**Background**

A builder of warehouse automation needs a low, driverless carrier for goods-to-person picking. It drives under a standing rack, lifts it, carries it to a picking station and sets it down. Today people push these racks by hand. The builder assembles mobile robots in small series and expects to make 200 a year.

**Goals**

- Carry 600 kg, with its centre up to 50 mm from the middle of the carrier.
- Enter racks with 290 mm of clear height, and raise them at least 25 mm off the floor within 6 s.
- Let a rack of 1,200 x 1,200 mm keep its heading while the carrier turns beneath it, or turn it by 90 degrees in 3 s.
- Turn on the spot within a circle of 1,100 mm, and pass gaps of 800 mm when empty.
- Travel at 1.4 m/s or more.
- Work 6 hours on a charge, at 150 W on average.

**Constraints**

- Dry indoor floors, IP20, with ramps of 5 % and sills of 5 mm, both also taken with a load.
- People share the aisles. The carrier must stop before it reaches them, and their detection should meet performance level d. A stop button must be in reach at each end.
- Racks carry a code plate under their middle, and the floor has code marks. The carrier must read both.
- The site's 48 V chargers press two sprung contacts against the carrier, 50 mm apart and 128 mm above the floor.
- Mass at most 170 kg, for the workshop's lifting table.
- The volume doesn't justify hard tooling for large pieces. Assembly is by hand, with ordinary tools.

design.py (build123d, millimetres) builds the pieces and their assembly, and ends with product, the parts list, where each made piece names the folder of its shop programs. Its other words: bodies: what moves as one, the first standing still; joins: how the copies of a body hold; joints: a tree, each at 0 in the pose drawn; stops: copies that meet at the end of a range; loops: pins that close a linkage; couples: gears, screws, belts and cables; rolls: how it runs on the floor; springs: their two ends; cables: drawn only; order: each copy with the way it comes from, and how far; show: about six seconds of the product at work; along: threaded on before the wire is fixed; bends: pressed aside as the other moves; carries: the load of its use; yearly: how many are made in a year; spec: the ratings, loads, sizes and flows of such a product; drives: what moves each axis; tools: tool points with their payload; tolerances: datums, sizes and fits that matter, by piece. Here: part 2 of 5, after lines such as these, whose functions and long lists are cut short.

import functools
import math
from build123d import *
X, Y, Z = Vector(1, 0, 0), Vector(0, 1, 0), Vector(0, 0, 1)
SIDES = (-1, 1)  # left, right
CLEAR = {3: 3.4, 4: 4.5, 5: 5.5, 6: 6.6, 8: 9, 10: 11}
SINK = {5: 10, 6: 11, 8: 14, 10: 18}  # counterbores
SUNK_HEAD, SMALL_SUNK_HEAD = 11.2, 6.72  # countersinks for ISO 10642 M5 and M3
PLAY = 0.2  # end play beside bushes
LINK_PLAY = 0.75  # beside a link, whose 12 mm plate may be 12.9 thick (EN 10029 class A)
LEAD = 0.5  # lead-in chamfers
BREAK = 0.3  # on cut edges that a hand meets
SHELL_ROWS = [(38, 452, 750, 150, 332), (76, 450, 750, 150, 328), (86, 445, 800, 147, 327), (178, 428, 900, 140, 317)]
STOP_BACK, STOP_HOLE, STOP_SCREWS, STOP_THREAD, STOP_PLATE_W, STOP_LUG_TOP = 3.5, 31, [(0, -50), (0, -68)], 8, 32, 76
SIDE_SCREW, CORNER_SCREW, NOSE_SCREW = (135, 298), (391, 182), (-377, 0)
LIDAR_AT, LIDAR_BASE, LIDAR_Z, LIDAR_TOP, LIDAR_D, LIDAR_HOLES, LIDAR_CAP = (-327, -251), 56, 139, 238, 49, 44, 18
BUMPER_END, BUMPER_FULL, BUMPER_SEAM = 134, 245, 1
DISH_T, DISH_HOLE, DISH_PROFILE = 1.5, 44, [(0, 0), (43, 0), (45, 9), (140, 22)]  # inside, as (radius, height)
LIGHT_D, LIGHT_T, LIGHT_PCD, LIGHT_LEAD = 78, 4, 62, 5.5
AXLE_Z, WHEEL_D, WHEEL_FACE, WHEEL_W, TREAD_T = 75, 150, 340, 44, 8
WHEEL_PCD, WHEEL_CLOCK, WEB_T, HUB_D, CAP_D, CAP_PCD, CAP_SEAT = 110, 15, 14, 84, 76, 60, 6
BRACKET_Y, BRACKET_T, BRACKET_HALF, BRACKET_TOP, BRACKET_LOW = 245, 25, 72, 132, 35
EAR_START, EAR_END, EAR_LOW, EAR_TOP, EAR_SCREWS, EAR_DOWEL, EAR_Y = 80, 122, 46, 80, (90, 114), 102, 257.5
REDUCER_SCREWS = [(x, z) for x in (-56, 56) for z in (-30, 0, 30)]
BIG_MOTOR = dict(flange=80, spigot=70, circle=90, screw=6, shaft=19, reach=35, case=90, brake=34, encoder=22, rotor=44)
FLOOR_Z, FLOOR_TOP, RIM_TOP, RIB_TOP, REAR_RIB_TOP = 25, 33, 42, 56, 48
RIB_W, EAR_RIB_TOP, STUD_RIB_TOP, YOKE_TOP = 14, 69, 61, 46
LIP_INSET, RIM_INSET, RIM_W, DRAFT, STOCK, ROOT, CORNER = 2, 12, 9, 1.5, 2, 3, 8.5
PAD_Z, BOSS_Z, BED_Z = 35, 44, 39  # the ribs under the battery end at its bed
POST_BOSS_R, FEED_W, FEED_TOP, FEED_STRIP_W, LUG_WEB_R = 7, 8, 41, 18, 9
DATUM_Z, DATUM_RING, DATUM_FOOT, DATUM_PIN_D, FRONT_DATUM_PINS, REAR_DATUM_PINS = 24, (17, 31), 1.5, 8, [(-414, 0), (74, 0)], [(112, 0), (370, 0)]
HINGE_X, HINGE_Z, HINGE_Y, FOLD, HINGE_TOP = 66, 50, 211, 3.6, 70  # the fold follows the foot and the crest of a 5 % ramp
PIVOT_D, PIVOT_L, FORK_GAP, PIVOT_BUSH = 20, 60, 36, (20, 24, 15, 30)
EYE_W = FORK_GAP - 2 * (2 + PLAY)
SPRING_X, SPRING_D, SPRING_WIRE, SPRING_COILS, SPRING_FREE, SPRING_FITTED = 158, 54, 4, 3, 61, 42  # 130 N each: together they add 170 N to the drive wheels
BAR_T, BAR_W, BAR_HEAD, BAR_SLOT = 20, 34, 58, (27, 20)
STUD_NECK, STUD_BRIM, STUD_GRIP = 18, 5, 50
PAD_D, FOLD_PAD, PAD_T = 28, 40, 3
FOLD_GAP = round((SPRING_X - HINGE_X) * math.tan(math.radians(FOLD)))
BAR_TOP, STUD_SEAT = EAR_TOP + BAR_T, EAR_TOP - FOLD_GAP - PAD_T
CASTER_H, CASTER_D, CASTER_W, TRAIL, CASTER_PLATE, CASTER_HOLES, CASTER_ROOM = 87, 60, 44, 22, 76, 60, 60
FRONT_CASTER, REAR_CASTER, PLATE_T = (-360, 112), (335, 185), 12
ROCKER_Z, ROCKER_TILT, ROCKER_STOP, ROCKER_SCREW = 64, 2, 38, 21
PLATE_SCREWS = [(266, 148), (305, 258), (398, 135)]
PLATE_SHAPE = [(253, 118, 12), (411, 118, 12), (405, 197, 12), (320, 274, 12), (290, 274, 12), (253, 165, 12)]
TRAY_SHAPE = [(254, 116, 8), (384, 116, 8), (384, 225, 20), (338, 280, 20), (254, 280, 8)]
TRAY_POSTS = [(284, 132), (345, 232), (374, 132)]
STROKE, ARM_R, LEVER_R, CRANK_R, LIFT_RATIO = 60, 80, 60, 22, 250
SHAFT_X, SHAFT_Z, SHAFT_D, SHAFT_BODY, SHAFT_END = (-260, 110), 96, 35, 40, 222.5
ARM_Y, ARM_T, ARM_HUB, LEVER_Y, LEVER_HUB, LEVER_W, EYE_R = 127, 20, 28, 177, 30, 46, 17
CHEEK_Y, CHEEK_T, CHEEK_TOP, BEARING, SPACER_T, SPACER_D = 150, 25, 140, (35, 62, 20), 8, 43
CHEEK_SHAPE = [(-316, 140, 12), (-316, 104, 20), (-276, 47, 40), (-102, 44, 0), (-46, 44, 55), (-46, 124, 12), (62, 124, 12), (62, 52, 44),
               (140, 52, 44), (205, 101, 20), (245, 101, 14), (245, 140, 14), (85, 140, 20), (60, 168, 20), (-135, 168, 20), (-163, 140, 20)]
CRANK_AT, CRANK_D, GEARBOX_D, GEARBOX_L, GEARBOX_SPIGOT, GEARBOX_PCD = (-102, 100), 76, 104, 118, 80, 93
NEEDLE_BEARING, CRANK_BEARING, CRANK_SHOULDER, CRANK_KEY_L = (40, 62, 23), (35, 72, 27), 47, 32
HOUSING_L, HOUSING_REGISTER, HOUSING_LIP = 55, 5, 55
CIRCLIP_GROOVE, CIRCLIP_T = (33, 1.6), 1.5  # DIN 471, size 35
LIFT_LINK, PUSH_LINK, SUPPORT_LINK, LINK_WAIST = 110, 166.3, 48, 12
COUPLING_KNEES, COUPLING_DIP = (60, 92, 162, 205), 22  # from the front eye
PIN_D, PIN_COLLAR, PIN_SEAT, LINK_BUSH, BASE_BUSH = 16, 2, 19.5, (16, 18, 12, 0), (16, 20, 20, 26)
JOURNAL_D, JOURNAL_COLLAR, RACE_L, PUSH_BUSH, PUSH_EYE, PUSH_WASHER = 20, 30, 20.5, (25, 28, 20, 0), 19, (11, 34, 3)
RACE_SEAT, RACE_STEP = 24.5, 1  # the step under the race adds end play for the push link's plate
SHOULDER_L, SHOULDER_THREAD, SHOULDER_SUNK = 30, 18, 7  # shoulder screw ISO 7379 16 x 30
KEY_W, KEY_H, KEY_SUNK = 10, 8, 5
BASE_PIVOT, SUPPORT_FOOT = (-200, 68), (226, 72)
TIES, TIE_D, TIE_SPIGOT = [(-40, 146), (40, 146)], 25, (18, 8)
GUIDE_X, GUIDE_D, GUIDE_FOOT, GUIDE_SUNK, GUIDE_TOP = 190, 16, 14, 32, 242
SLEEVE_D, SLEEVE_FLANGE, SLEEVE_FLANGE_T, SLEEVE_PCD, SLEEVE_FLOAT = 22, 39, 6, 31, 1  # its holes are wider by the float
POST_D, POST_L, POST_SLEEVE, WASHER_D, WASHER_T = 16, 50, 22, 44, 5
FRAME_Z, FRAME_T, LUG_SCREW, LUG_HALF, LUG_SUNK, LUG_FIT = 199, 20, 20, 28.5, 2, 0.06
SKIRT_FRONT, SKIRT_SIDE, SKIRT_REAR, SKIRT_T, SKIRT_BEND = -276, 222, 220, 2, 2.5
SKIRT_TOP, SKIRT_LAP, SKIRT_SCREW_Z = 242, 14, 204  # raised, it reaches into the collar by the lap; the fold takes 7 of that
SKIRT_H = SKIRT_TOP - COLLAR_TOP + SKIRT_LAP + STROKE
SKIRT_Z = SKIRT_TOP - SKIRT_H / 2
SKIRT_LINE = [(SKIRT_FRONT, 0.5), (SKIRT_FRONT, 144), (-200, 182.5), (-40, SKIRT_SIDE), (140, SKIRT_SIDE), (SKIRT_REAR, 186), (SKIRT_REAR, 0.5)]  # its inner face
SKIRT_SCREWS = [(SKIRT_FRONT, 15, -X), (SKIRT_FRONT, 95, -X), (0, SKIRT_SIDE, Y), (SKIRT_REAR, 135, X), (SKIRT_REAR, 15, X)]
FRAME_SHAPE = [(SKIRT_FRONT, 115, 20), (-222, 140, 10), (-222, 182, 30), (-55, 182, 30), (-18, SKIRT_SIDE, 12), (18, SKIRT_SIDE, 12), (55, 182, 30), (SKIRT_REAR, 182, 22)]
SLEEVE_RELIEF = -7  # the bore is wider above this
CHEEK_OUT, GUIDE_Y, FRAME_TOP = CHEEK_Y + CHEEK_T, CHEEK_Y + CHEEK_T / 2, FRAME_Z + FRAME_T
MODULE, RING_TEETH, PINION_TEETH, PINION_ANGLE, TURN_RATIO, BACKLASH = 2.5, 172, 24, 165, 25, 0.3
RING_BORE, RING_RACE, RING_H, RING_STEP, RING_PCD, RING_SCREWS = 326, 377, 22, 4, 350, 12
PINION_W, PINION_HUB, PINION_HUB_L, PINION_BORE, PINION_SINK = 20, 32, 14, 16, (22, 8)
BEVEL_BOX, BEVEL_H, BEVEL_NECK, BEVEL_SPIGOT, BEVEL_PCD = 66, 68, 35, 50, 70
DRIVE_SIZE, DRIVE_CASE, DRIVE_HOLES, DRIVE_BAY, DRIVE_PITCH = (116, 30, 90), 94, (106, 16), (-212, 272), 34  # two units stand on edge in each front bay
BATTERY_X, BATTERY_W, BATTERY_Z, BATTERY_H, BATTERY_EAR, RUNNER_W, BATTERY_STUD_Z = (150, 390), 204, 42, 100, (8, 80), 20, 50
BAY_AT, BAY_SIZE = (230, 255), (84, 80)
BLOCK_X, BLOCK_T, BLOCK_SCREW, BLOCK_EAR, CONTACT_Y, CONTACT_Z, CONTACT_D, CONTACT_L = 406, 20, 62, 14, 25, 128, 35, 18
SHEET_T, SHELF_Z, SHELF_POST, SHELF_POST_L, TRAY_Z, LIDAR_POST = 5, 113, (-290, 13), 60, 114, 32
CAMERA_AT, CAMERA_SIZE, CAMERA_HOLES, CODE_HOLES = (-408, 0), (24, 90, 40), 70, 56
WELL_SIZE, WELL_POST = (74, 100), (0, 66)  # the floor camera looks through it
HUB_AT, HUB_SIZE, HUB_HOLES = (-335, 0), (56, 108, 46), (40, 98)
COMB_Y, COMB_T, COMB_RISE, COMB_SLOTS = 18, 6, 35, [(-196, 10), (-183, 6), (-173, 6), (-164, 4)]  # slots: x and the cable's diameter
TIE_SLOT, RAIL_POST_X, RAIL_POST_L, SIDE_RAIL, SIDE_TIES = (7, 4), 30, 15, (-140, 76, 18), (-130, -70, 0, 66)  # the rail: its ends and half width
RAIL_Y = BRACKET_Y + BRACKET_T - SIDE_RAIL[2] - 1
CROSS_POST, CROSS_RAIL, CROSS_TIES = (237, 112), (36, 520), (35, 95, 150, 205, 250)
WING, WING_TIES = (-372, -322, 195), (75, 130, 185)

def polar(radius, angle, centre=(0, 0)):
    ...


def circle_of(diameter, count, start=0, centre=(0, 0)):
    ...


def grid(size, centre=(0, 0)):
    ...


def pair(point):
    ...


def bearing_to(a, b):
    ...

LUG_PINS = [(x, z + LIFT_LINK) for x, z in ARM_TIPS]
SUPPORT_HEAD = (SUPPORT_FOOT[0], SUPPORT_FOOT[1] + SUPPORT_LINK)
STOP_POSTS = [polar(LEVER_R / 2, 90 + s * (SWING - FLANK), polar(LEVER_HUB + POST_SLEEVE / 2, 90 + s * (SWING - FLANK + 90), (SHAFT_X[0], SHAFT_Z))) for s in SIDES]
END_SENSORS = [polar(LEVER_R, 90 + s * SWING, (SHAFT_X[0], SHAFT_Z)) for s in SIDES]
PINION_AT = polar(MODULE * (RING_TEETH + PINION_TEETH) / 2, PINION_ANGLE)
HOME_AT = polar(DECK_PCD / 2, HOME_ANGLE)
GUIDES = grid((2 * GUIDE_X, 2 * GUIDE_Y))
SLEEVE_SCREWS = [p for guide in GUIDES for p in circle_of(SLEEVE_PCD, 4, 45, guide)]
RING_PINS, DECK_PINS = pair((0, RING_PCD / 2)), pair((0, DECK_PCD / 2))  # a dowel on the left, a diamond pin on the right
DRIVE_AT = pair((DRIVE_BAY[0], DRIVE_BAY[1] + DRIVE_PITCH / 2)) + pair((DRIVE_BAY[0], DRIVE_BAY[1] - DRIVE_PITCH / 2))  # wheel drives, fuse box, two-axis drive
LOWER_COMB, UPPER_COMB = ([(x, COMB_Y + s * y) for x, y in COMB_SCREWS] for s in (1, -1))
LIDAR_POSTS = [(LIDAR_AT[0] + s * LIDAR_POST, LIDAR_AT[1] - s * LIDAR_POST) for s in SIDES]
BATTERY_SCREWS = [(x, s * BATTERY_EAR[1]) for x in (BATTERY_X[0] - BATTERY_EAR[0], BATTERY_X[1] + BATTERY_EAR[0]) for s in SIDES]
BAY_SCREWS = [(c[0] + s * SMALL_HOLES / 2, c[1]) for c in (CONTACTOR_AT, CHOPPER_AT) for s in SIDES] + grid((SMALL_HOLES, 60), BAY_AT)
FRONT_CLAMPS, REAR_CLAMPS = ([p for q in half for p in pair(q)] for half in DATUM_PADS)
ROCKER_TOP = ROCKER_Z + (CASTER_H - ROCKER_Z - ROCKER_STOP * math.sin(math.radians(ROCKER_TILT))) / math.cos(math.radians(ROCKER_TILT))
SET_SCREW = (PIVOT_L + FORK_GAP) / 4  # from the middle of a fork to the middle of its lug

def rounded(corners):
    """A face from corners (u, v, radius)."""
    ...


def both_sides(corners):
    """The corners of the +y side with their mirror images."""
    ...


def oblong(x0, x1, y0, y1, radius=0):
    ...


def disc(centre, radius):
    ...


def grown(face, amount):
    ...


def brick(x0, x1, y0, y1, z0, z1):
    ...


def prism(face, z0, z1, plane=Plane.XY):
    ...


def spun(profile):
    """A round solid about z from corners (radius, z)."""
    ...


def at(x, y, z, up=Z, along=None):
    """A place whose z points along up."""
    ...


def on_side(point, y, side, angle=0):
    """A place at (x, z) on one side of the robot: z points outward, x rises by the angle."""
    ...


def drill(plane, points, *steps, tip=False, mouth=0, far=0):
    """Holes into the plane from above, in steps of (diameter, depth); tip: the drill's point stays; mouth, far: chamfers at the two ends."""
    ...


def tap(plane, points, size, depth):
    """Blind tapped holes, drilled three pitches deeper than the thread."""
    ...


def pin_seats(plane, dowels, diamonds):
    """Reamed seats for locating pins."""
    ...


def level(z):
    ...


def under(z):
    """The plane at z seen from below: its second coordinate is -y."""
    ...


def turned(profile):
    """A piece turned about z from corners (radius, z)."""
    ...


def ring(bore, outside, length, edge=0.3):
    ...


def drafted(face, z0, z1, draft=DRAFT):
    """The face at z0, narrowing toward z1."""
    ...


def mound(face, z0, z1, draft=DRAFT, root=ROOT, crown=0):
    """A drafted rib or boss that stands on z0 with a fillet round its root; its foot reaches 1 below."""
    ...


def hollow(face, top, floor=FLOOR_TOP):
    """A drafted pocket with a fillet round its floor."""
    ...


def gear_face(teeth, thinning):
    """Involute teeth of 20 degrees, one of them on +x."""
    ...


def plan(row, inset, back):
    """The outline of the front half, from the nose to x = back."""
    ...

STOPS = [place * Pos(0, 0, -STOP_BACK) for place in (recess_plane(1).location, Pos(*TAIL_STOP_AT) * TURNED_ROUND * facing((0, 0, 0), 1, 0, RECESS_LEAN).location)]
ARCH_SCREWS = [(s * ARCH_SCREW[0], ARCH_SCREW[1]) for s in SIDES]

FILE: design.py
def make_hub_cap():
    """It lies on the end of the reducer's spigot, at z = 0."""
    r = HUB_D / 2 - 0.3
    with BuildPart() as cap:
        add(turned([(0, 0), (r - LEAD, 0), (r, LEAD), (r, 4 - BREAK), (r - BREAK, 4), (CAP_D / 2, 4), (CAP_D / 2, CAP_SEAT), (CAP_D / 2 - 1, CAP_SEAT + 1), (0, CAP_SEAT + 1)]))
        drill(level(CAP_SEAT + 1), circle_of(CAP_PCD, 6, 30), (6.5, 3), (CLEAR[3], CAP_SEAT + 1), mouth=BREAK)
    return cap.part


# ---------------------------------------------------------------- chassis

def tub(back):
    """Floor and rim of a chassis half, nose toward -x; the floor runs out in a lip for the bumper."""
    row = SHELL_ROWS[0]
    with BuildPart() as casting:
        add(drafted(plan(row, RIM_INSET - 0.2, back), FLOOR_Z, RIM_TOP))
        add(drafted(plan(row, LIP_INSET, -BUMPER_END), FLOOR_Z, FLOOR_TOP))
        add(hollow(plan(row, RIM_INSET + RIM_W, back + 30), RIM_TOP + 1), mode=Mode.SUBTRACT)
    return casting.solid()


def gap_cutter(face):
    return drafted(face, RIM_TOP + 40, FLOOR_Z - 1)


def boss(point, radius, top):
    """A cast boss with stock on its top."""
    return Pos(*point) * mound(disc((0, 0), radius), FLOOR_TOP, top + STOCK)


def pad(centre, size, top=PAD_Z):
    """A low seat with stock on its top."""
    return drafted(oblong(centre[0] - size[0] / 2, centre[0] + size[0] / 2, centre[1] - size[1] / 2, centre[1] + size[1] / 2, 6), FLOOR_TOP - 1, top + STOCK, 20)


def feed_strip(a, b):
    """As thick as the low seat at a, which it feeds from the rib at b as it freezes."""
    return Pos(*a) * Rot(0, 0, bearing_to(a, b)) * pad((math.dist(a, b) / 2, 0), (math.dist(a, b), FEED_STRIP_W))


def datum_pads(points, stock):
    """They stand under the floor, with stock on their faces; the long front half warps more, and has more. Their feet slope at 45 degrees, so that milling leaves blunt edges."""
    inner, outer, low = DATUM_RING[0] / 2, DATUM_RING[1] / 2, DATUM_Z - stock
    flank = [(0, FLOOR_Z), (DATUM_FOOT, FLOOR_Z - DATUM_FOOT), (DATUM_FOOT + 0.2, low)]
    return [Pos(*p) * spun([(inner + u, z) for u, z in flank] + [(outer - u, z) for u, z in reversed(flank)]) for p in points]


def span(side, a, b):
    return sorted((side * a, side * b))


def rib(a, b, side, top, width=RIB_W):
    """A straight rib between two points, given for the +y side."""
    a, b = (a[0], side * a[1]), (b[0], side * b[1])
    return Pos(*a) * Rot(0, 0, bearing_to(a, b)) * mound(oblong(-width / 2, math.dist(a, b) + width / 2, -width / 2, width / 2, 5), FLOOR_TOP, top)


def post_boss(point, end=None):
    """A slim boss for a post. The floor is too thin to feed it as it freezes, so a rib ties it to the rim, or to the given end."""
    if not end:
        rim = plan(SHELL_ROWS[0], RIM_INSET + RIM_W, SHELL_ROWS[0][1]).rotate(Axis.Z, 180 * (point[0] > 0))
        end = tuple(rim.outer_wire().closest_points(Vertex(*point, 0))[0])[:2]
    return [boss(point, POST_BOSS_R, BOSS_Z), Pos(*point) * Rot(0, 0, bearing_to(point, end)) * mound(oblong(0, math.dist(point, end) + RIM_W / 2, -FEED_W / 2, FEED_W / 2, 2), FLOOR_TOP, FEED_TOP)]


def stop_lug(place):
    """It carries a stop plate on its leaning face."""
    back = Plane(place).offset(-SHEET_T)
    upright = Pos(back.origin.X, back.origin.Y) * Rot(0, 0, bearing_to((0, 0), tuple(back.z_dir)))
    return (upright * drafted(oblong(-6, 24, -14, 14, 4), FLOOR_TOP - 1, STOP_LUG_TOP)).split(back, Keep.BOTTOM)


STOP_LUGS = [tuple((place * Pos(0, 0, -SHEET_T)).position)[:2] for place in STOPS]
FORK = [HINGE_Y + k for k in (-PIVOT_L / 2, -FORK_GAP / 2, FORK_GAP / 2, PIVOT_L / 2)]
ROCKER_FORK = [FRONT_CASTER[0] + k for k in (-PIVOT_L / 2, -FORK_GAP / 2, FORK_GAP / 2, PIVOT_L / 2)]
BASE_LUG = (CHEEK_OUT + PLAY + 2, CHEEK_OUT - SHOULDER_SUNK + SHOULDER_L - 0.8)
FRONT_BOSSES = [(-x, y) for x, y in pair(SIDE_SCREW) + pair(CORNER_SCREW)] + [p for q in LIDAR_POSTS + [WELL_POST] for p in pair(q)]
COMB_SEAT = (-181, COMB_Y)
FRONT_PADS = [(p, (DRIVE_SIZE[0] + 8, DRIVE_PITCH + DRIVE_SIZE[1] + 4)) for p in pair(DRIVE_BAY)] + [(COMB_SEAT, (56, 32))]
RIB_KNOT = (-52, 85)  # where the ribs beside the floor camera meet the cross rib
HINGE_SLOT = HINGE_X - 23  # where the slot between a fork's lugs ends
# A bent rib takes each drive bracket's front ear to the main ribs; straight ones carry each fold stud.
EAR_RIB = [(-45, 185, 4), (-45, 206, 8), (-80, 243, 8), (-134, 243, 8), (-180, 185, 3), (-143, 185, 3), (-143, 208, 8), (-126, 228, 8), (-87, 228, 8), (-61, 200, 8), (-61, 185, 4)]
STUD_RIBS = [((SPRING_X, 206), (SPRING_X, 250), STUD_RIB_TOP - 1), ((SPRING_X, 270), (SPRING_X, 308), RIM_TOP - 1), ((SPRING_X - 4, 203), (198, 203), STUD_RIB_TOP),
             ((190, 203), (252, 203), SUPPORT_FOOT[1] - EYE_R - 1)]


@functools.cache
def front_casting():
    """The front half as cast: a ribbed tray with seats for the drives, the hinge, the lift and the caster rocker."""
    with BuildPart() as casting:
        add(tub(EAR_END + 3))
        for side in SIDES:
            well = [(-88, 267.5, 6), (-88, 360, 0), (160, 360, 0), (160, 267.5, 0)]
            add(gap_cutter(rounded([(x, side * y, r) for x, y, r in well])), mode=Mode.SUBTRACT)
        ribs = [(-392, 42, 5), (-297, 42, 5), (-297, 198, 6), (-44, 198, 5), (-44, 90, 4), (47, 90, 4), (47, FORK[0] + 4, 3), (61, FORK[0] + 4, 3)]
        add(mound(rounded(both_sides(ribs)), FLOOR_TOP, RIB_TOP))
        for pocket in (oblong(-286, -60, -183, 183, 8), oblong(-45, 48, -80, 80, 6), oblong(-326, -298, -31, 31, 6), oblong(ROCKER_FORK[1] + 1, ROCKER_FORK[2] - 1, -36, 36, 6)):
            add(hollow(pocket, RIB_TOP + 1), mode=Mode.SUBTRACT)
        for x0, x1 in (ROCKER_FORK[:2], ROCKER_FORK[2:]):
            add(drafted(oblong(x0 - 3, x1 + 3, -ROCKER_STOP - 1.4, ROCKER_STOP + 1.4, 4), FLOOR_TOP - 1, ROCKER_TOP + STOCK))
        for side in SIDES:
            add(mound(rounded([(x, side * y, r) for x, y, r in EAR_RIB]), FLOOR_TOP, EAR_RIB_TOP))
            add(mound(oblong(29, HINGE_X - 10, *span(side, FORK[0] - 14, FORK[2] + 1), 4), FLOOR_TOP, YOKE_TOP))  # it closes the fork, in a corner of the motor
        tail = [(160, 228, 0), (HINGE_SLOT + 1, FORK[2] - 1, 8), (HINGE_SLOT + 1, FORK[1] + 1, 8), (87, FORK[1] + 1, 0)]
        add(gap_cutter(rounded(both_sides(tail))), mode=Mode.SUBTRACT)
        for side in SIDES:
            add(drafted(oblong(BASE_PIVOT[0] - 22, BASE_PIVOT[0] + 22, *span(side, BASE_LUG[0] - 3, BASE_LUG[1] + 3), 4), FLOOR_TOP - 1, BASE_PIVOT[1] + 18))
            add(drafted(oblong(HINGE_X - 22, HINGE_X + 19, *span(side, FORK[0] - 2.5, FORK[1] + 2.5), 3), FLOOR_Z, HINGE_TOP))
            add(drafted(oblong(HINGE_X - 22, EAR_END + 2, *span(side, FORK[2] - 2.5, FORK[3] + 3), 3), FLOOR_Z, HINGE_TOP))  # the outer lug runs on beside the rear ear
            for end in SIDES:
                add(drafted(oblong(*span(end, EAR_START, EAR_END + 4 - 2.5 * end), *span(side, FORK[3] - 6, 267), 4), FLOOR_TOP - 1, EAR_LOW + STOCK))
        for p in FRONT_BOSSES:
            add(post_boss(p, (p[0], math.copysign(RIB_KNOT[1] - RIM_W / 2, p[1])) if p in pair(WELL_POST) else None))
        add([drafted(disc(p, 9), FLOOR_TOP - 1, SHELF_Z - SHELF_POST_L + STOCK) for p in pair(SHELF_POST)])
        add([pad(centre, size) for centre, size in FRONT_PADS] + [feed_strip(COMB_SEAT, (RIB_KNOT[0], COMB_Y)), stop_lug(STOPS[0])] + datum_pads(FRONT_CLAMPS, 2 * STOCK))
        add([gap_cutter(disc(p, CASTER_ROOM + 1.5)) for p in pair(FRONT_CASTER)] + [gap_cutter(patch((0, 0), (WELL_SIZE[0] + 3, WELL_SIZE[1] + 3)))], mode=Mode.SUBTRACT)
    return casting.part


def patch(centre, size):
    return oblong(centre[0] - size[0] / 2, centre[0] + size[0] / 2, centre[1] - size[1] / 2, centre[1] + size[1] / 2, CORNER)


def gate_seat(end):
    """Where the gate is milled off the lip."""
    return patch((end * (SHELL_ROWS[0][1] - LIP_INSET + 8), 0), (18, 100)), FLOOR_Z - 0.5


def front_seats():
    """Milled seats and flanks of lugs, as (outline, floor)."""
    seats = [(patch(centre, (size[0] + 2, size[1] + 2)), PAD_Z) for centre, size in FRONT_PADS]
    seats += [(patch(p, (66, 27)), EAR_LOW) for p in grid((2 * EAR_DOWEL, 2 * EAR_Y))]
    seats += [(patch((FRONT_CASTER[0] + s * SET_SCREW, 0), (22, 2 * ROCKER_STOP + 14)), ROCKER_TOP) for s in SIDES]
    seats += [(disc(p, 10), BOSS_Z) for p in FRONT_BOSSES] + [(disc(p, 10), SHELF_Z - SHELF_POST_L) for p in pair(SHELF_POST)]
    seats += [(patch((FRONT_CASTER[0], 0), (FORK_GAP, 102)), RIM_TOP)] + [(patch(p, (92, FORK_GAP)), FLOOR_Z - 0.5) for p in pair((HINGE_SLOT + 46, HINGE_Y))]
    seats += [(patch(p, (64, 18)), RIM_TOP) for p in pair((BASE_PIVOT[0], BASE_LUG[0] - 9))] + [(patch(p, (64, 18)), BASE_PIVOT[1] - 13) for p in pair((BASE_PIVOT[0], BASE_LUG[1] + 9))]
    return seats + [gate_seat(-1)]


def datum(pins, clamps):
    add([prism(disc(p, DATUM_RING[1] / 2), 0, DATUM_Z) for p in clamps], mode=Mode.SUBTRACT)
    drill(level(FLOOR_TOP), pins, (DATUM_PIN_D, FLOOR_TOP - FLOOR_Z), far=LEAD)
    drill(level(FLOOR_TOP), clamps, (CLEAR[6], FLOOR_TOP - FLOOR_Z), far=LEAD)


def make_front_chassis():
    with BuildPart() as chassis:
        add(front_casting())
        add([prism(outline, floor, 100) for outline, floor in front_seats()], mode=Mode.SUBTRACT)
        datum(FRONT_DATUM_PINS, FRONT_CLAMPS)
        drill(level(PAD_Z), [p for c in DRIVE_AT for p in grid(DRIVE_HOLES, c)] + LOWER_COMB, (4, PAD_Z - FLOOR_Z), far=BREAK)
        drill(level(BOSS_Z), FRONT_BOSSES, (5, BOSS_Z - FLOOR_Z), far=BREAK)
        tap(level(SHELF_Z - SHELF_POST_L), pair(SHELF_POST), 5, 12)
        drill(level(EAR_LOW), [(e * x, s * EAR_Y) for e in SIDES for s in SIDES for x in EAR_SCREWS], (8, EAR_LOW - FLOOR_Z), far=BREAK)
        pin_seats(level(EAR_LOW), pair((-EAR_DOWEL, EAR_Y)), pair((EAR_DOWEL, EAR_Y)))
        tap(Plane(STOPS[0]).offset(-SHEET_T), STOP_SCREWS, 5, STOP_THREAD)
        for side in SIDES:
            drill(Plane(on_side((HINGE_X, HINGE_Z), FORK[3] + 3, side)), [(0, 0)], (PIVOT_D, PIVOT_L + 6.4), (PIVOT_D - 0.5, PIVOT_L + 6.5), tip=True)
            drill(Plane(on_side(BASE_PIVOT, BASE_LUG[1], side)), [(0, 0)], (BASE_BUSH[1], BASE_LUG[1] - BASE_LUG[0]), far=LEAD)
        drill(Plane(at(ROCKER_FORK[0] - 4, 0, ROCKER_Z, -X)), [(0, 0)], (PIVOT_D, PIVOT_L + 8))
        drill(level(HINGE_TOP), pair((HINGE_X, HINGE_Y + SET_SCREW)), (6, HINGE_TOP - HINGE_Z))
        drill(level(ROCKER_TOP), [(FRONT_CASTER[0] - SET_SCREW, 0)], (6, ROCKER_TOP - ROCKER_Z))
    return chassis.part


BLOCK_AT = (BLOCK_X + BLOCK_T / 2, 0)
REAR_FEEDS = [(BAY_AT, (BAY_AT[0], STUD_RIBS[-1][0][1])), (CROSS_POST, (CROSS_POST[0], BATTERY_EAR[1]))]  # from a low seat to a stud rib or a runner


@functools.cache
def rear_casting():
    """The rear half as cast: two hinge arms, lugs for the lift's support links, runners for the battery, and bosses for fold studs and caster plates."""
    arm = (HINGE_Y - EYE_W / 2 - 2.5, HINGE_Y + EYE_W / 2 + 2.5)
    with BuildPart() as casting:
        add(tub(-92).rotate(Axis.Z, 180))
        add([gap_cutter(oblong(60, EAR_END + 8, *span(side, HINGE_Y + 12, 275), 5)) for side in SIDES], mode=Mode.SUBTRACT)
        ribs = [(134, 209, 5), (262, 209, 6), (262, 92, 5), (413, 92, 5)]
        add(mound(rounded(both_sides(ribs)), FLOOR_TOP, REAR_RIB_TOP))
        for pocket in (oblong(148, 250, -197, 197, 6), oblong(262, 392, -79, 79, 6)):
            add(hollow(pocket, REAR_RIB_TOP + 1), mode=Mode.SUBTRACT)
        add([drafted(disc(p, 11), FLOOR_TOP - 1, BATTERY_STUD_Z + STOCK) for p in BATTERY_SCREWS[:2]])
        add(hollow(oblong(BATTERY_X[0] - 1.5, 470, -BATTERY_W / 2 - 3, BATTERY_W / 2 + 3, 6), BATTERY_STUD_Z + STOCK + 1, BED_Z), mode=Mode.SUBTRACT)
        for side in SIDES:
            add([rib(a, b, side, top) for a, b, top in STUD_RIBS])
            add(rib(*BATTERY_SCREWS[1::2], side, BATTERY_Z + STOCK, RUNNER_W))
            add(drafted(oblong(HINGE_X - 20, HINGE_X + 19, *span(side, *arm), 10), FLOOR_Z, HINGE_TOP))
            add(drafted(oblong(HINGE_X, SPRING_X, *span(side, HINGE_Y - 13, HINGE_Y + 11), 4), FLOOR_Z, REAR_RIB_TOP + 10))
            add(drafted(oblong(SUPPORT_FOOT[0] - 20, SUPPORT_FOOT[0] + 20, *span(side, CHEEK_OUT - 23, CHEEK_OUT + 3), 4), FLOOR_TOP - 1, SUPPORT_FOOT[1] + 17))
        add([boss(p, 12.5, CASTER_H) for q in PLATE_SCREWS for p in pair(q)] + [solid for p in pair(SIDE_SCREW) for solid in post_boss(p)])
        add([boss(p, FOLD_PAD / 2 + 1.5, STUD_SEAT) for p in pair((SPRING_X, EAR_Y))])
        add([pad(p, BAY_SIZE) for p in pair(BAY_AT)] + [pad(p, (20, 20)) for p in pair(CROSS_POST)] + [drafted(disc((BLOCK_AT[0], s * BLOCK_SCREW), 9), FLOOR_TOP - 1, BATTERY_Z + STOCK) for s in SIDES])
        add([feed_strip(a, b) for seat, end in REAR_FEEDS for a, b in zip(pair(seat), pair(end))])
        web = [(a + b) / 2 for a, b in zip(STOP_LUGS[1], pair(PLATE_SCREWS[2])[0])]
        add(drafted(disc(web, LUG_WEB_R), FLOOR_TOP - 1, STOP_LUG_TOP))  # through it the boss beside the stop lug feeds that
        add([stop_lug(STOPS[1])] + datum_pads(REAR_CLAMPS, STOCK))
        add([gap_cutter(disc(p, CASTER_ROOM + 1.5)) for p in pair(REAR_CASTER)], mode=Mode.SUBTRACT)
    return casting.part


def rear_seats():
    """Milled seats and flanks of lugs, as (outline, floor)."""
    seats = [(disc(p, 13), CASTER_H) for q in PLATE_SCREWS for p in pair(q)] + [(disc(p, 10), BOSS_Z) for p in pair(SIDE_SCREW)]
    seats += [(oblong(BATTERY_X[0] - 1, BATTERY_X[1] + 20, y - RUNNER_W / 2 - 5, y + RUNNER_W / 2 + 5, CORNER), BATTERY_Z) for _, y in BATTERY_SCREWS[:2]]
    seats += [(disc(p, 11.5), BATTERY_STUD_Z) for p in BATTERY_SCREWS[:2]]
    seats += [(disc(p, FOLD_PAD / 2 + 3), STUD_SEAT) for p in pair((SPRING_X, EAR_Y))] + [(disc(p, 11.5), BATTERY_Z) for p in pair((BLOCK_AT[0], BLOCK_SCREW))]
    seats += [(patch(p, (BAY_SIZE[0] + 4, BAY_SIZE[1] + 2)), PAD_Z) for p in pair(BAY_AT)] + [(patch(p, (21, 21)), PAD_Z) for p in pair(CROSS_POST)]
    seats += [(patch(p, (58, 18)), FLOOR_Z - 0.5) for s in SIDES for p in pair((HINGE_X, HINGE_Y + s * (EYE_W / 2 + 9)))]
    return seats + [(patch(p, (60, 18)), SUPPORT_FOOT[1] - 20) for p in pair((SUPPORT_FOOT[0], CHEEK_OUT + 9))] + [gate_seat(1)]


def make_rear_chassis():
    with BuildPart() as chassis:
        add(rear_casting())
        add([prism(outline, floor, 100) for outline, floor in rear_seats()], mode=Mode.SUBTRACT)
        datum(REAR_DATUM_PINS, REAR_CLAMPS)
        tap(level(CASTER_H), [p for q in PLATE_SCREWS for p in pair(q)], 8, 18)
        drill(level(BOSS_Z), pair(SIDE_SCREW), (5, BOSS_Z - FLOOR_Z), far=BREAK)
        tap(level(STUD_SEAT), pair((SPRING_X, EAR_Y)), 10, 24)
        drill(level(PAD_Z), pair(CROSS_POST), (5, PAD_Z - FLOOR_Z), far=BREAK)
        tap(Plane(STOPS[1]).offset(-SHEET_T), STOP_SCREWS, 5, STOP_THREAD)
        tap(level(BATTERY_STUD_Z), BATTERY_SCREWS[:2], 6, 15)
        drill(level(BATTERY_Z), BATTERY_SCREWS[2:] + pair((BLOCK_AT[0], BLOCK_SCREW)), (6, BATTERY_Z - FLOOR_Z), far=BREAK)
        drill(level(PAD_Z), BAY_SCREWS, (4, PAD_Z - FLOOR_Z), far=BREAK)
        for side in SIDES:
            drill(Plane(on_side((HINGE_X, HINGE_Z), HINGE_Y + EYE_W / 2, side)), [(0, 0)], (PIVOT_BUSH[1], EYE_W), mouth=LEAD, far=LEAD)
            drill(Plane(on_side(SUPPORT_FOOT, CHEEK_OUT, side)), [(0, 0)], (PIN_D, 24), mouth=LEAD)
    return chassis.part


def make_pivot_pin():
    """For the hinge and the caster rocker; a set screw stands in either groove."""
    r, half = PIVOT_D / 2 - 0.025, PIVOT_L / 2
    end = [(r, SET_SCREW - 3.25), (r - 1, SET_SCREW - 3.25), (r - 1, SET_SCREW + 3.25), (r, SET_SCREW + 3.25), (r, half - 0.8), (r - 0.8, half), (0, half)]
    return turned([(a, -b) for a, b in reversed(end)] + end)


def plate(face, thickness, *holes):
    """A flat piece with through holes, given as (diameter, points)."""
    with BuildPart() as piece:
        extrude(face, amount=thickness, dir=Z)
        for diameter, points in holes:
            drill(level(thickness), points, (diameter, thickness))
    return piece.part


def make_caster_rocker():
    half, reach = CASTER_PLATE / 2, FRONT_CASTER[1] + CASTER_PLATE / 2 + 2
    return plate(oblong(-half - 2, half + 2, -reach, reach, 10), PLATE_T, (8, [p for c in pair((0, FRONT_CASTER[1])) for p in grid((CASTER_HOLES, CASTER_HOLES), c)]),
                 (CLEAR[8], pair((0, ROCKER_SCREW))), (10, [(s * SET_SCREW, 0) for s in SIDES]))


def make_rocker_block():
    """It hangs under the caster rocker, with its bore along z."""
    top = CASTER_H - ROCKER_Z
    with BuildPart() as block:
        extrude(rounded([(-31, top, 0), (-31, -8, 4), (-14, -19, 4), (14, -19, 4), (31, -8, 4), (31, top, 0)]), amount=EYE_W / 2, both=True)
        drill(level(EYE_W / 2), [(0, 0)], (PIVOT_BUSH[1], EYE_W), mouth=LEAD, far=LEAD)
        tap(Plane(at(0, top, 0, Y, X)), [(s * ROCKER_SCREW, 0) for s in SIDES], 8, 17)
    return block.part


def make_caster_plate():
    """Drawn for the right side; the left one lies the other way up."""
    return plate(rounded(PLATE_SHAPE), PLATE_T, (8, grid((CASTER_HOLES, CASTER_HOLES), REAR_CASTER)), (CLEAR[8], PLATE_SCREWS), (5, TRAY_POSTS + [CORNER_SCREW]))


def make_drive_bracket():
    """One bore centres motor and reducer. The motor's face is z = 0, and the axle passes through the origin."""
    top, low, ear_low, ear_top = (z - AXLE_Z for z in (BRACKET_TOP, BRACKET_LOW, EAR_LOW, EAR_TOP))
    half = [(BRACKET_HALF - 10, low, 3), (BRACKET_HALF + 2, ear_low, 10), (EAR_END, ear_low, 0), (EAR_END, ear_top, 2), (BRACKET_HALF, ear_top, 5.5), (BRACKET_HALF, top, 4)]
    with BuildPart() as bracket:
        extrude(rounded(half + [(-u, v, r) for u, v, r in reversed(half)]), amount=BRACKET_T)
        face = level(BRACKET_T)
        drill(face, [(0, 0)], (BIG_MOTOR["spigot"], BRACKET_T), mouth=LEAD, far=LEAD)  # IEC 60072 servo flange 80, spigot 70
        drill(face, circle_of(BIG_MOTOR["circle"], 4, 45), (6, BRACKET_T))
        drill(under(0), REDUCER_SCREWS, (SINK[8], 9), (CLEAR[8], BRACKET_T))
        tap(face, ARCH_SCREWS, 4, 10)
        ears = Plane(at(0, ear_top, BRACKET_T / 2, Y, X))
        drill(ears, [(s * x, 0) for s in SIDES for x in EAR_SCREWS], (CLEAR[8], EAR_TOP - EAR_LOW))
        drill(ears, [(s * EAR_DOWEL, 0) for s in SIDES], (6, EAR_TOP - EAR_LOW))
        tap(ears.offset(top - ear_top), [(s * RAIL_POST_X, EAR_Y - RAIL_Y) for s in SIDES], 5, 10)
    return bracket.part


def make_spring_bracket():
    """It lies on a drive bracket's rear ear, under the same two screws. The spring presses it down, and it ends the fold between two buffers."""
    half = [(EAR_START - 2, BRACKET_T / 2 - 1, 4), (EAR_END, BAR_W / 2, 12), (SPRING_X - 14, BAR_HEAD / 2, 20), (SPRING_X + BAR_HEAD / 2, BAR_HEAD / 2, 26)]
    with BuildPart() as bar:
        add(plate(rounded(both_sides(half)), BAR_T, (CLEAR[8], [(x, 0) for x in EAR_SCREWS])))
        with BuildSketch():
            with Locations((SPRING_X, 0)):
                SlotOverall(*BAR_SLOT)
        extrude(amount=BAR_T, mode=Mode.SUBTRACT)
    return bar.part


STUD_SHOULDER = BAR_T + 2 * (FOLD_GAP + PAD_T)

STUD_L = BAR_TOP + SPRING_FITTED + STUD_BRIM - STUD_SEAT


def make_fold_stud():
    """A spool that is screwed to the rear half. Its brim bears the spring, and its shoulder the upper buffer."""
    neck, body, guide, brim, seat = STUD_NECK / 2, FOLD_PAD / 2, SPRING_D / 2 - SPRING_WIRE - 0.5, SPRING_D / 2, STUD_L - STUD_BRIM
    with BuildPart() as stud:
        add(turned([(0, 0), (neck - 0.3, 0), (neck, 0.3), (neck, STUD_SHOULDER), (body, STUD_SHOULDER), (body, seat - 10), (guide, seat - 5), (guide, seat),
                    (brim, seat), (brim, STUD_L - LEAD), (brim - LEAD, STUD_L), (0, STUD_L)]))
        drill(level(STUD_L), [(0, 0)], (SINK[10], STUD_L - STUD_GRIP), (CLEAR[10], STUD_L))
    return stud.part


def make_fold_buffer():
    return plate(disc((0, 0), FOLD_PAD / 2), PAD_T, (STUD_NECK + 0.4, [(0, 0)]))


def make_preload_spring():
    with BuildPart() as spring:
        with BuildSketch():
            Circle(SPRING_D / 2)
            Circle(SPRING_D / 2 - SPRING_WIRE, mode=Mode.SUBTRACT)
        extrude(amount=SPRING_FITTED)
    return spring.part


def make_buffer():
    return plate(disc((0, 0), PAD_D / 2), PAD_T, (GUIDE_D - 0.4, [(0, 0)]))


# ---------------------------------------------------------------- lift

BEARING_Y = LEVER_Y - SPACER_T - BEARING[2]
SHIM_T = BEARING_Y - ARM_Y - ARM_T


def cheek(side):
    """A side of the lift base, in (x, z) of the robot; its inner face is y = 0."""
    inner = Plane((0, 0, 0), x_dir=X, z_dir=-side * Y)
    flat = lambda points: [(x, side * z) for x, z in points]
    with BuildPart() as piece:
        extrude(Plane.XZ * rounded(CHEEK_SHAPE), amount=CHEEK_T, dir=side * Y)
        drill(inner, flat([(x, SHAFT_Z) for x in SHAFT_X]), (BEARING[1] - 0.03, LEVER_Y - SPACER_T - CHEEK_Y), (BEARING[1] - 7, CHEEK_T), mouth=LEAD)  # bearing 3007
        drill(inner, flat([CRANK_AT]), (GEARBOX_SPIGOT, CHEEK_T), mouth=LEAD)
        drill(inner, flat(TIES), TIE_SPIGOT, (CLEAR[10], CHEEK_T), mouth=LEAD)
        drill(inner, flat([BASE_PIVOT]), (12, CHEEK_T - SHOULDER_SUNK), (PIN_D, CHEEK_T), far=LEAD)
        drill(inner, flat([SUPPORT_HEAD]), (PIN_D, CHEEK_T), far=LEAD)
        if side < 0:
            drill(inner, flat(circle_of(GEARBOX_PCD, 6, 0, CRANK_AT)), (CLEAR[6], CHEEK_T))
        else:
            drill(inner, flat(STOP_POSTS), (8, CHEEK_T))
        drill(level(CHEEK_TOP), [(s * GUIDE_X, side * CHEEK_T / 2) for s in SIDES], (GUIDE_FOOT, GUIDE_SUNK + 1.4), (GUIDE_FOOT - 0.5, GUIDE_SUNK + 1.5), tip=True, mouth=LEAD)
    return piece.part


def make_left_cheek():
    return cheek(-1)


def make_right_cheek():
    return cheek(1)


def make_tie_bar():
    r, spigot, end = TIE_D / 2, TIE_SPIGOT[0] / 2 - 0.025, CHEEK_Y + TIE_SPIGOT[1] - 1
    half = [(r, CHEEK_Y), (spigot, CHEEK_Y), (spigot, end - LEAD), (spigot - LEAD, end), (0, end)]
    with BuildPart() as bar:
        add(turned([(a, -b) for a, b in reversed(half)] + half))
        tap(level(end), [(0, 0)], 10, 22)
        tap(under(-end), [(0, 0)], 10, 22)
    return bar.part


def make_guide_rod():
    """Ground shafting 16 h6. Its foot is pressed into the cheek, up to the shoulder at z = 0."""
    foot, r, top = GUIDE_FOOT / 2 + 0.02, GUIDE_D / 2, GUIDE_TOP - CHEEK_TOP
    return turned([(0, -GUIDE_SUNK), (foot - LEAD, -GUIDE_SUNK), (foot, 1 - GUIDE_SUNK), (foot, 0), (r, 0), (r, top - 1), (r - 1, top), (0, top)])


def make_guide_sleeve():
    """Its flange lies on the lift frame, whose underside is z = 0. Once the links are on, it is greased, slid down its rod through the lowered frame, and screwed tight."""
    bore, r, flange, low, top = GUIDE_D / 2 + 0.04, SLEEVE_D / 2, SLEEVE_FLANGE / 2, CHEEK_TOP + PAD_T - FRAME_Z, FRAME_T + SLEEVE_FLANGE_T
    with BuildPart() as sleeve:
        add(turned([(bore + LEAD, low), (r - 0.3, low), (r, low + 0.3), (r, FRAME_T), (flange, FRAME_T), (flange, top - LEAD), (flange - LEAD, top),
                    (bore + LEAD, top), (bore + LEAD, SLEEVE_RELIEF + 1), (bore, SLEEVE_RELIEF), (bore, low + LEAD)]))
        drill(level(top), circle_of(SLEEVE_PCD, 4, 45), (4 + SLEEVE_FLOAT, SLEEVE_FLANGE_T))
    return sleeve.part


SHAFT_KEYS = [(ARM_Y, ARM_Y + ARM_T), (LEVER_Y + 0.5, SHAFT_END)]


def make_rocker_shaft():
    """Its keyways face +x, the way the levers point. The left end, on +z, has a second one opposite."""
    r, loose = SHAFT_D / 2, SHAFT_D / 2 - 0.02
    half = [(SHAFT_BODY / 2, ARM_Y), (r, ARM_Y), (r, LEVER_Y - SPACER_T), (loose, LEVER_Y - SPACER_T + 1), (loose, SHAFT_END - 1), (loose - 1, SHAFT_END), (0, SHAFT_END)]
    with BuildPart() as shaft:
        add(turned([(a, -b) for a, b in reversed(half)] + half))
        tap(level(SHAFT_END), [(0, 0)], 10, 18)
        tap(under(-SHAFT_END), [(0, 0)], 10, 18)
        with BuildSketch(Plane.YZ.offset(r - KEY_SUNK)):  # DIN 6885, 10 x 8
            for a, b in SHAFT_KEYS:
                with Locations((0, (a + b) / 2), (0, -(a + b) / 2)):
                    SlotCenterToCenter(b - a, KEY_W, rotation=90)
        extrude(amount=10, mode=Mode.SUBTRACT)
        with BuildSketch(Plane.YZ.offset(KEY_SUNK - r)):
            with Locations((0, sum(SHAFT_KEYS[1]) / 2)):
                SlotCenterToCenter(SHAFT_END - SHAFT_KEYS[1][0], KEY_W, rotation=90)
        extrude(amount=-10, mode=Mode.SUBTRACT)
    return shaft.part


def lever_face(hub, length):
    """A hub at the origin and an eye on +x, joined by tangents."""
    lean = math.degrees(math.asin((hub - EYE_R) / length))
    a, d = (polar(hub, s * (90 - lean)) for s in SIDES)
    b, c = (polar(EYE_R, s * (90 - lean), (length, 0)) for s in SIDES)
    return Face(Wire([Edge.make_line(a, b), Edge.make_three_point_arc(b, (length + EYE_R, 0), c), Edge.make_line(c, d), Edge.make_three_point_arc(d, (-hub, 0), a)]))


KEYWAY_TO = SHAFT_D / 2 + 3.3


def make_lift_arm():
    with BuildPart() as arm:
        extrude(lever_face(ARM_HUB, ARM_R), amount=ARM_T)
        drill(level(ARM_T), [(0, 0)], (SHAFT_D + 0.04, ARM_T), mouth=LEAD, far=LEAD)  # F8: it passes over the bearing's seat
        drill(level(ARM_T), [(ARM_R, 0)], (PIN_D, ARM_T), mouth=LEAD, far=LEAD)
        add(brick(-KEY_W / 2, KEY_W / 2, 0, KEYWAY_TO, 0, ARM_T), mode=Mode.SUBTRACT)
    return arm.part


def make_rocker_lever():
    with BuildPart() as lever:
        extrude(lever_face(LEVER_HUB, LEVER_R), amount=ARM_T)
        extrude(disc((0, 0), LEVER_HUB), amount=LEVER_W)
        drill(level(LEVER_W), [(0, 0)], (SHAFT_D, LEVER_W), mouth=LEAD, far=LEAD)
        drill(level(ARM_T), [(LEVER_R, 0)], (PIN_D, ARM_T), mouth=LEAD)
        add(brick(0, KEYWAY_TO, -KEY_W / 2, KEY_W / 2, 0, LEVER_W), mode=Mode.SUBTRACT)
    return lever.part


JOURNAL_END = ARM_T + PIN_COLLAR + RACE_L - 0.5


def journal(x):
    """A pin for the push link, in one piece with its crank or lever. A screw clamps a hardened race on it."""
    r, collar = JOURNAL_D / 2 - 0.01, ARM_T + PIN_COLLAR
    foot = [(0, ARM_T), (JOURNAL_COLLAR / 2, ARM_T), (JOURNAL_COLLAR / 2, collar - RACE_STEP), (RACE_SEAT / 2, collar - RACE_STEP), (RACE_SEAT / 2, collar)]
    add(Pos(x, 0) * spun([*foot, (r, collar), (r, JOURNAL_END - LEAD), (r - LEAD, JOURNAL_END), (0, JOURNAL_END)]))
    tap(level(JOURNAL_END), [(x, 0)], 10, 30)


def make_drive_lever():
    """It takes the whole lift's 500 N m into the front shaft, through two keys."""
    with BuildPart() as lever:
        extrude(lever_face(LEVER_HUB, LEVER_R), amount=ARM_T)
        extrude(disc((0, 0), LEVER_HUB), amount=LEVER_W)
        journal(LEVER_R)
        drill(level(LEVER_W), [(0, 0)], (SHAFT_D, LEVER_W), mouth=LEAD, far=LEAD)
        add(brick(-KEYWAY_TO, KEYWAY_TO, -KEY_W / 2, KEY_W / 2, 0, LEVER_W), mode=Mode.SUBTRACT)
    return lever.part


def make_shaft_spacer():
    return ring(SHAFT_D + 0.2, SPACER_D, SPACER_T)


def make_shaft_sleeve():
    """It stands in for a lever on the left end of the rear shaft."""
    return ring(SHAFT_D + 0.2, SPACER_D, LEVER_W)


def make_end_washer():
    return plate(disc((0, 0), WASHER_D / 2), WASHER_T, (CLEAR[10], [(0, 0)]))


# Along the crank's axis, outward from the cheek's inner face
CRANK_FACE, CRANK_BEARING_AT = LEVER_Y - CHEEK_Y, HOUSING_REGISTER - HOUSING_L
CRANK_SPACER_AT, CIRCLIP_AT, CRANK_KEY_AT = CRANK_BEARING_AT + CRANK_BEARING[2], CRANK_BEARING_AT - CIRCLIP_GROOVE[1], -HOUSING_L - 4 - CRANK_KEY_L


def make_crank():
    """It runs in two bearings of its own, and its keyed end takes only torque from the gearbox. The web stands on z = 0, with the crank pin on +x."""
    r, shoulder, neck, seat, end, groove = CRANK_D / 2, CRANK_SHOULDER / 2, NEEDLE_BEARING[0] / 2, CRANK_BEARING[0] / 2, SHAFT_D / 2 - 0.02, CIRCLIP_GROOVE[0] / 2
    shaft = [(0, CRANK_KEY_AT), (end - 1, CRANK_KEY_AT), (end, CRANK_KEY_AT + 1), (end, CIRCLIP_AT - 4), (seat, CIRCLIP_AT - 3), (seat, CIRCLIP_AT),
             (groove, CIRCLIP_AT), (groove, CRANK_BEARING_AT), (seat, CRANK_BEARING_AT),
             (seat, CRANK_SPACER_AT + 1), (neck, CRANK_SPACER_AT + 7), (neck, NEEDLE_BEARING[2]), (shoulder, NEEDLE_BEARING[2]), (shoulder, CRANK_FACE)]
    with BuildPart() as crank:
        add(turned([(a, z - CRANK_FACE) for a, z in shaft] + [(r - LEAD, 0), (r, LEAD), (r, ARM_T), (0, ARM_T)]))
        journal(CRANK_R)
        with BuildSketch(Plane.YZ.offset(SHAFT_D / 2 - KEY_SUNK)):  # DIN 6885, 10 x 8
            with Locations((0, CRANK_KEY_AT - CRANK_FACE + CRANK_KEY_L / 2)):
                SlotCenterToCenter(CRANK_KEY_L, KEY_W, rotation=90)
        extrude(amount=10, mode=Mode.SUBTRACT)
    return crank.part


def make_crank_housing():
    """It carries both bearings of the crank. Its spigot stands in the left cheek, whose inner face is z = 0, and its far end centres the gearbox."""
    r, spigot, register, ball, needle, lip = GEARBOX_D / 2, GEARBOX_SPIGOT / 2 - 0.02, GEARBOX_SPIGOT / 2, CRANK_BEARING[1] / 2 - 0.015, NEEDLE_BEARING[1] / 2 - 0.015, HOUSING_LIP / 2
    outside = [(r - LEAD, -HOUSING_L), (r, LEAD - HOUSING_L), (r, 0), (spigot, 0), (spigot, CHEEK_T - 1), (spigot - 1, CHEEK_T)]
    bore = [(lip, CHEEK_T), (lip, NEEDLE_BEARING[2]), (needle, NEEDLE_BEARING[2]), (needle, 0), (needle + 1, -2), (needle + 1, CRANK_SPACER_AT), (ball, CRANK_SPACER_AT),
            (ball, CRANK_BEARING_AT + LEAD), (ball + LEAD, CRANK_BEARING_AT), (register, CRANK_BEARING_AT), (register, LEAD - HOUSING_L), (register + LEAD, -HOUSING_L)]  # bearings NA 4908 and 3207
    with BuildPart() as housing:
        add(turned(outside + bore))
        drill(Plane.XY, circle_of(GEARBOX_PCD, 6), (CLEAR[6], HOUSING_L))
    return housing.part


def make_crank_spacer():
    return ring(NEEDLE_BEARING[0] + 0.2, CRANK_SHOULDER, -CRANK_SPACER_AT)


CLIP_AT = PIN_COLLAR + PLATE_T + 2 * LINK_PLAY


def make_link_pin():
    """Pressed in up to its collar at z = 0; the groove takes a DIN 6799 clip of size 12."""
    seat, r, end = PIN_D / 2 + 0.02, PIN_D / 2 - 0.025, CLIP_AT + 3.8
    return turned([(0, -PIN_SEAT), (seat - LEAD, -PIN_SEAT), (seat, 1 - PIN_SEAT), (seat, 0), (11, 0), (11, PIN_COLLAR), (r, PIN_COLLAR), (r, CLIP_AT),
                   (6, CLIP_AT), (6, CLIP_AT + 1.35), (r, CLIP_AT + 1.35), (r, end - 0.8), (r - 0.8, end), (0, end)])


def link(length, eye=EYE_R, bushing=LINK_BUSH, knees=()):
    """Two bushed eyes on a waisted bar, whose middle line runs through the knees."""
    with BuildPart() as bar:
        with BuildSketch() as outline:
            with BuildLine():
                FilletPolyline((0, 0), *knees, (length, 0), radius=2 * LINK_WAIST) if knees else Line((0, 0), (length, 0))
                offset(amount=LINK_WAIST)
            make_face()
            with Locations((0, 0), (length, 0)):
                Circle(eye)
            fillet(outline.vertices().filter_by(lambda v: abs(abs(v.Y) - LINK_WAIST) < 0.01 and min(v.X, length - v.X) < eye), 12)
        extrude(amount=bushing[2], dir=Z)
        drill(level(bushing[2]), [(0, 0), (length, 0)], bushing[1:3], mouth=LEAD)
    return bar.part


def make_lift_link():
    return link(LIFT_LINK)


def make_push_link():
    return link(PUSH_LINK, PUSH_EYE, PUSH_BUSH)


def make_coupling_link():
    """It dips under the lowered skirt; a pull of 5.3 kN gives 120 MPa there."""
    return link(SHAFT_X[1] - SHAFT_X[0], knees=list(zip(COUPLING_KNEES, (0, COUPLING_DIP, COUPLING_DIP, 0))))


def make_support_link():
    return link(SUPPORT_LINK)


def make_stop_post():
    return ring(8.5, POST_D, POST_L)


def make_sensor_plate():
    """In (x, z) of the robot; two M8 sensors look at the right front lever's pin."""
    x = SHAFT_X[0]
    half = [(31, 136, 8), (31, 108, 6), (57, 108, 8), (57, 132, 8), (36, 164, 10)]
    outline = rounded([(x + u, v, r) for u, v, r in half] + [(x - u, v, r) for u, v, r in reversed(half)])
    return plate(outline, SHEET_T, (CLEAR[8], STOP_POSTS), (8, END_SENSORS))


LUGS = [p for x, _ in LUG_PINS for p in pair((x, ARM_Y + ARM_T / 2))]
LUG_SCREWS = [(x + e * LUG_SCREW, y) for x, y in LUGS for e in SIDES]
SKIRTS = [Pos(0, 0, SKIRT_Z) * Rot(turn, 0, 0) for turn in (180, 0)]
SKIRT_FIXINGS = [Pos(0, 0, SKIRT_SCREW_Z - SKIRT_Z) * place * at(x, y, 0, way) for place in SKIRTS for x, y, way in SKIRT_SCREWS]
SKIRT_HOLES = [at(x, y, s * (SKIRT_SCREW_Z - SKIRT_Z), way) * Pos(0, 0, SKIRT_T) for x, y, way in SKIRT_SCREWS for s in SIDES]


def lug_seats():
    """Slots in the lift frame's underside: their flanks hold the lugs square, and in line with the arms."""
    long, wide, corner = LUG_HALF + 4, (ARM_T + LUG_FIT) / 2, 3.5
    return [oblong(x - long, x + long, y - wide, y + wide, corner) for x, y in LUGS]


def frame_windows():
    window = rounded([(20, 56, 9), (56, 20, 9), (150, 20, 9), (135, 85, 30), (85, 135, 30), (20, 150, 9)])
    return [window.rotate(Axis.Z, 90 * k) for k in range(4)]


def make_lift_frame():
    top = level(FRAME_T)
    with BuildPart() as frame:
        extrude(rounded(both_sides(FRAME_SHAPE)), amount=FRAME_T, dir=Z)
        extrude(frame_windows(), amount=FRAME_T, dir=Z, mode=Mode.SUBTRACT)
        extrude(lug_seats(), amount=LUG_SUNK, dir=Z, mode=Mode.SUBTRACT)
        add([drafted(grown(seat, LEAD), 0, LEAD, 45) for seat in lug_seats()], mode=Mode.SUBTRACT)
        drill(top, GUIDES, (SLEEVE_D + SLEEVE_FLOAT, FRAME_T))
        drill(top, [PINION_AT], (BEVEL_SPIGOT, FRAME_T), far=LEAD)
        drill(top, [(0, 0)], (DISH_HOLE, FRAME_T))
        drill(top, circle_of(RING_PCD, RING_SCREWS, 15) + [HOME_AT], (8, FRAME_T))
        drill(top, LUG_SCREWS, (SINK[8], 9), (CLEAR[8], FRAME_T))
        drill(top, circle_of(BEVEL_PCD, 4, 45, PINION_AT), (SINK[5], 12), (CLEAR[5], FRAME_T))
        drill(top, SLEEVE_SCREWS + UPPER_COMB + pair((0, CODE_HOLES / 2 + 4)), (4, FRAME_T))
        pin_seats(top, RING_PINS[:1], RING_PINS[1:])
        for place in SKIRT_FIXINGS:
            tap(Plane(Pos(0, 0, -FRAME_Z) * place), [(0, 0)], 3, 8)
        drill(top, [(LIGHT_PCD / 2, 0)], (LIGHT_LEAD, FRAME_T))
        tap(top, circle_of(LIGHT_PCD, 4, 45), 3, 9)
    return frame.part


def make_lift_lug():
    """It sits in a slot under the lift frame, with its pin hole at the origin."""
    top = FRAME_Z + LUG_SUNK - LUG_PINS[0][1]
    with BuildPart() as lug:
        extrude(rounded([(-LUG_HALF, top, 0), (-LUG_HALF, -2, 4), (-10, -17, 8), (10, -17, 8), (LUG_HALF, -2, 4), (LUG_HALF, top, 0)]), amount=ARM_T)
        drill(level(ARM_T), [(0, 0)], (PIN_D, ARM_T), mouth=LEAD, far=LEAD)
        tap(Plane(at(0, top, ARM_T / 2, Y, X)), [(s * LUG_SCREW, 0) for s in SIDES], 8, 19)
    return lug.part


PINION_Z = FRAME_TOP + RING_STEP - 1
PINION_KEYWAY = PINION_BORE / 2 + 2.3


def make_pinion():
    """Its teeth stand on z = 0; the hub reaches down to the shoulder of the gearbox's shaft."""
    with BuildPart() as pinion:
        extrude(gear_face(PINION_TEETH, 2 * BACKLASH), amount=PINION_W, dir=Z)
        extrude(disc((0, 0), PINION_HUB / 2), amount=PINION_HUB_L, dir=-Z)
        drill(level(PINION_W), [(0, 0)], (PINION_SINK[0] + 2, PINION_SINK[1]), (PINION_BORE, PINION_W + PINION_HUB_L), far=LEAD)
        add(brick(0, PINION_KEYWAY, -2.5, 2.5, -PINION_HUB_L, PINION_W), mode=Mode.SUBTRACT)  # DIN 6885, 5 x 5
    return pinion.part


def make_lift_skirt():
    """Half of the wall that rides with the lift frame. Its lower edge never leaves the collar. The left half lies the other way up, and takes the other row of holes."""
    with BuildPart() as skirt:
        with BuildSketch():
            with BuildLine():
                FilletPolyline(*SKIRT_LINE, radius=SKIRT_BEND)
                offset(amount=SKIRT_T, side=Side.LEFT, kind=Kind.INTERSECTION)
            make_face()
        extrude(amount=SKIRT_H / 2, both=True)
        with Locations(*SKIRT_HOLES):
            CounterSinkHole(CLEAR[3] / 2, SMALL_SUNK_HEAD / 2, SKIRT_T, 90)
    return skirt.part


# ---------------------------------------------------------------- carriers of the electrics

def slotted(sheet, points, turn=0, sunk=()):
    """The sheet with slots for cable ties, and countersunk holes for screws that lie under the cables."""
    with BuildPart() as piece:
        add(sheet)
        with BuildSketch():
            with Locations(*points):
                SlotOverall(*TIE_SLOT, rotation=turn)
        extrude(amount=SHEET_T, mode=Mode.SUBTRACT)
        if sunk:
            drill(level(SHEET_T), sunk, (CLEAR[5], SHEET_T), mouth=(SUNK_HEAD - CLEAR[5]) / 2)
    return piece.part


def make_nose_shelf():
    """It carries depth camera and hub; the cables of the nose are tied to its wings."""
    front, (wing_front, wing_back, tip) = CAMERA_AT[0] - CAMERA_SIZE[0] / 2, WING
    outline = rounded(both_sides([(front, 46, 5), (wing_front, 58, 6), (wing_front, tip, 6), (wing_back, tip, 6), (wing_back, 56, 4), (-305, 56, 10), (SHELF_POST[0] + 8, 24, 8)]))
    holes = (CLEAR[5], pair(SHELF_POST)), (5, [NOSE_SCREW]), (4, grid(HUB_HOLES, HUB_AT)), (CLEAR[4], pair((CAMERA_AT[0], CAMERA_HOLES / 2)))
    return slotted(plate(outline, SHEET_T, *holes), [p for x in (wing_front + 6, wing_back - 6) for y in WING_TIES for p in pair((x, y))], 90)


def make_side_rail():
    """It stands on a drive bracket. The cables that run fore and aft are tied on it, outside the lift's links."""
    front, back, half = SIDE_RAIL
    return slotted(plate(oblong(front, back, -half, half, 6), SHEET_T), [p for x in SIDE_TIES for p in pair((x, half - 6))], sunk=[(s * RAIL_POST_X, 0) for s in SIDES])


def make_cross_rail():
    """It bridges the battery, and holds the cables behind the hinge."""
    wide, long = CROSS_RAIL
    return slotted(plate(oblong(-8, wide - 8, -long / 2, long / 2, 6), SHEET_T), [p for x in (-2, wide - 14) for y in CROSS_TIES for p in pair((x, y))], 90, pair((0, CROSS_POST[1])))


def make_camera_plate():
    """It holds the floor camera and its light 100 over the floor."""
    outline = rounded(both_sides([(-LIGHT_D / 2, 25, 15), (-10, WELL_POST[1] + 8, 8), (10, WELL_POST[1] + 8, 8), (LIGHT_D / 2, 25, 15)]))
    return plate(outline, SHEET_T, (38, [(0, 0)]), (CLEAR[5], pair(WELL_POST)), (LIGHT_LEAD, [(LIGHT_PCD / 2, 0)]), (4, pair((0, CODE_HOLES / 2))), (3, circle_of(LIGHT_PCD, 4, 45)))


LIDAR_SPAN = LIDAR_POST * math.sqrt(2)


def make_lidar_plate():
    half = LIDAR_BASE / 2 + 2
    outline = rounded(both_sides([(-LIDAR_SPAN - 9, 9, 8), (-half, half, 6), (half, half, 6), (LIDAR_SPAN + 9, 9, 8)]))
    return plate(outline, SHEET_T, (CLEAR[5], [(s * LIDAR_SPAN, 0) for s in SIDES]), (3, grid((LIDAR_HOLES, LIDAR_HOLES))))


def tray(side, *holes):
    with BuildPart() as piece:
        add(plate(rounded([(x, side * y, r) for x, y, r in TRAY_SHAPE]), SHEET_T, *holes))
        with Locations(*[(x, side * y, SHEET_T) for x, y in TRAY_POSTS]):
            CounterSinkHole(CLEAR[5] / 2, SUNK_HEAD / 2, counter_sink_angle=90)
    return piece.part
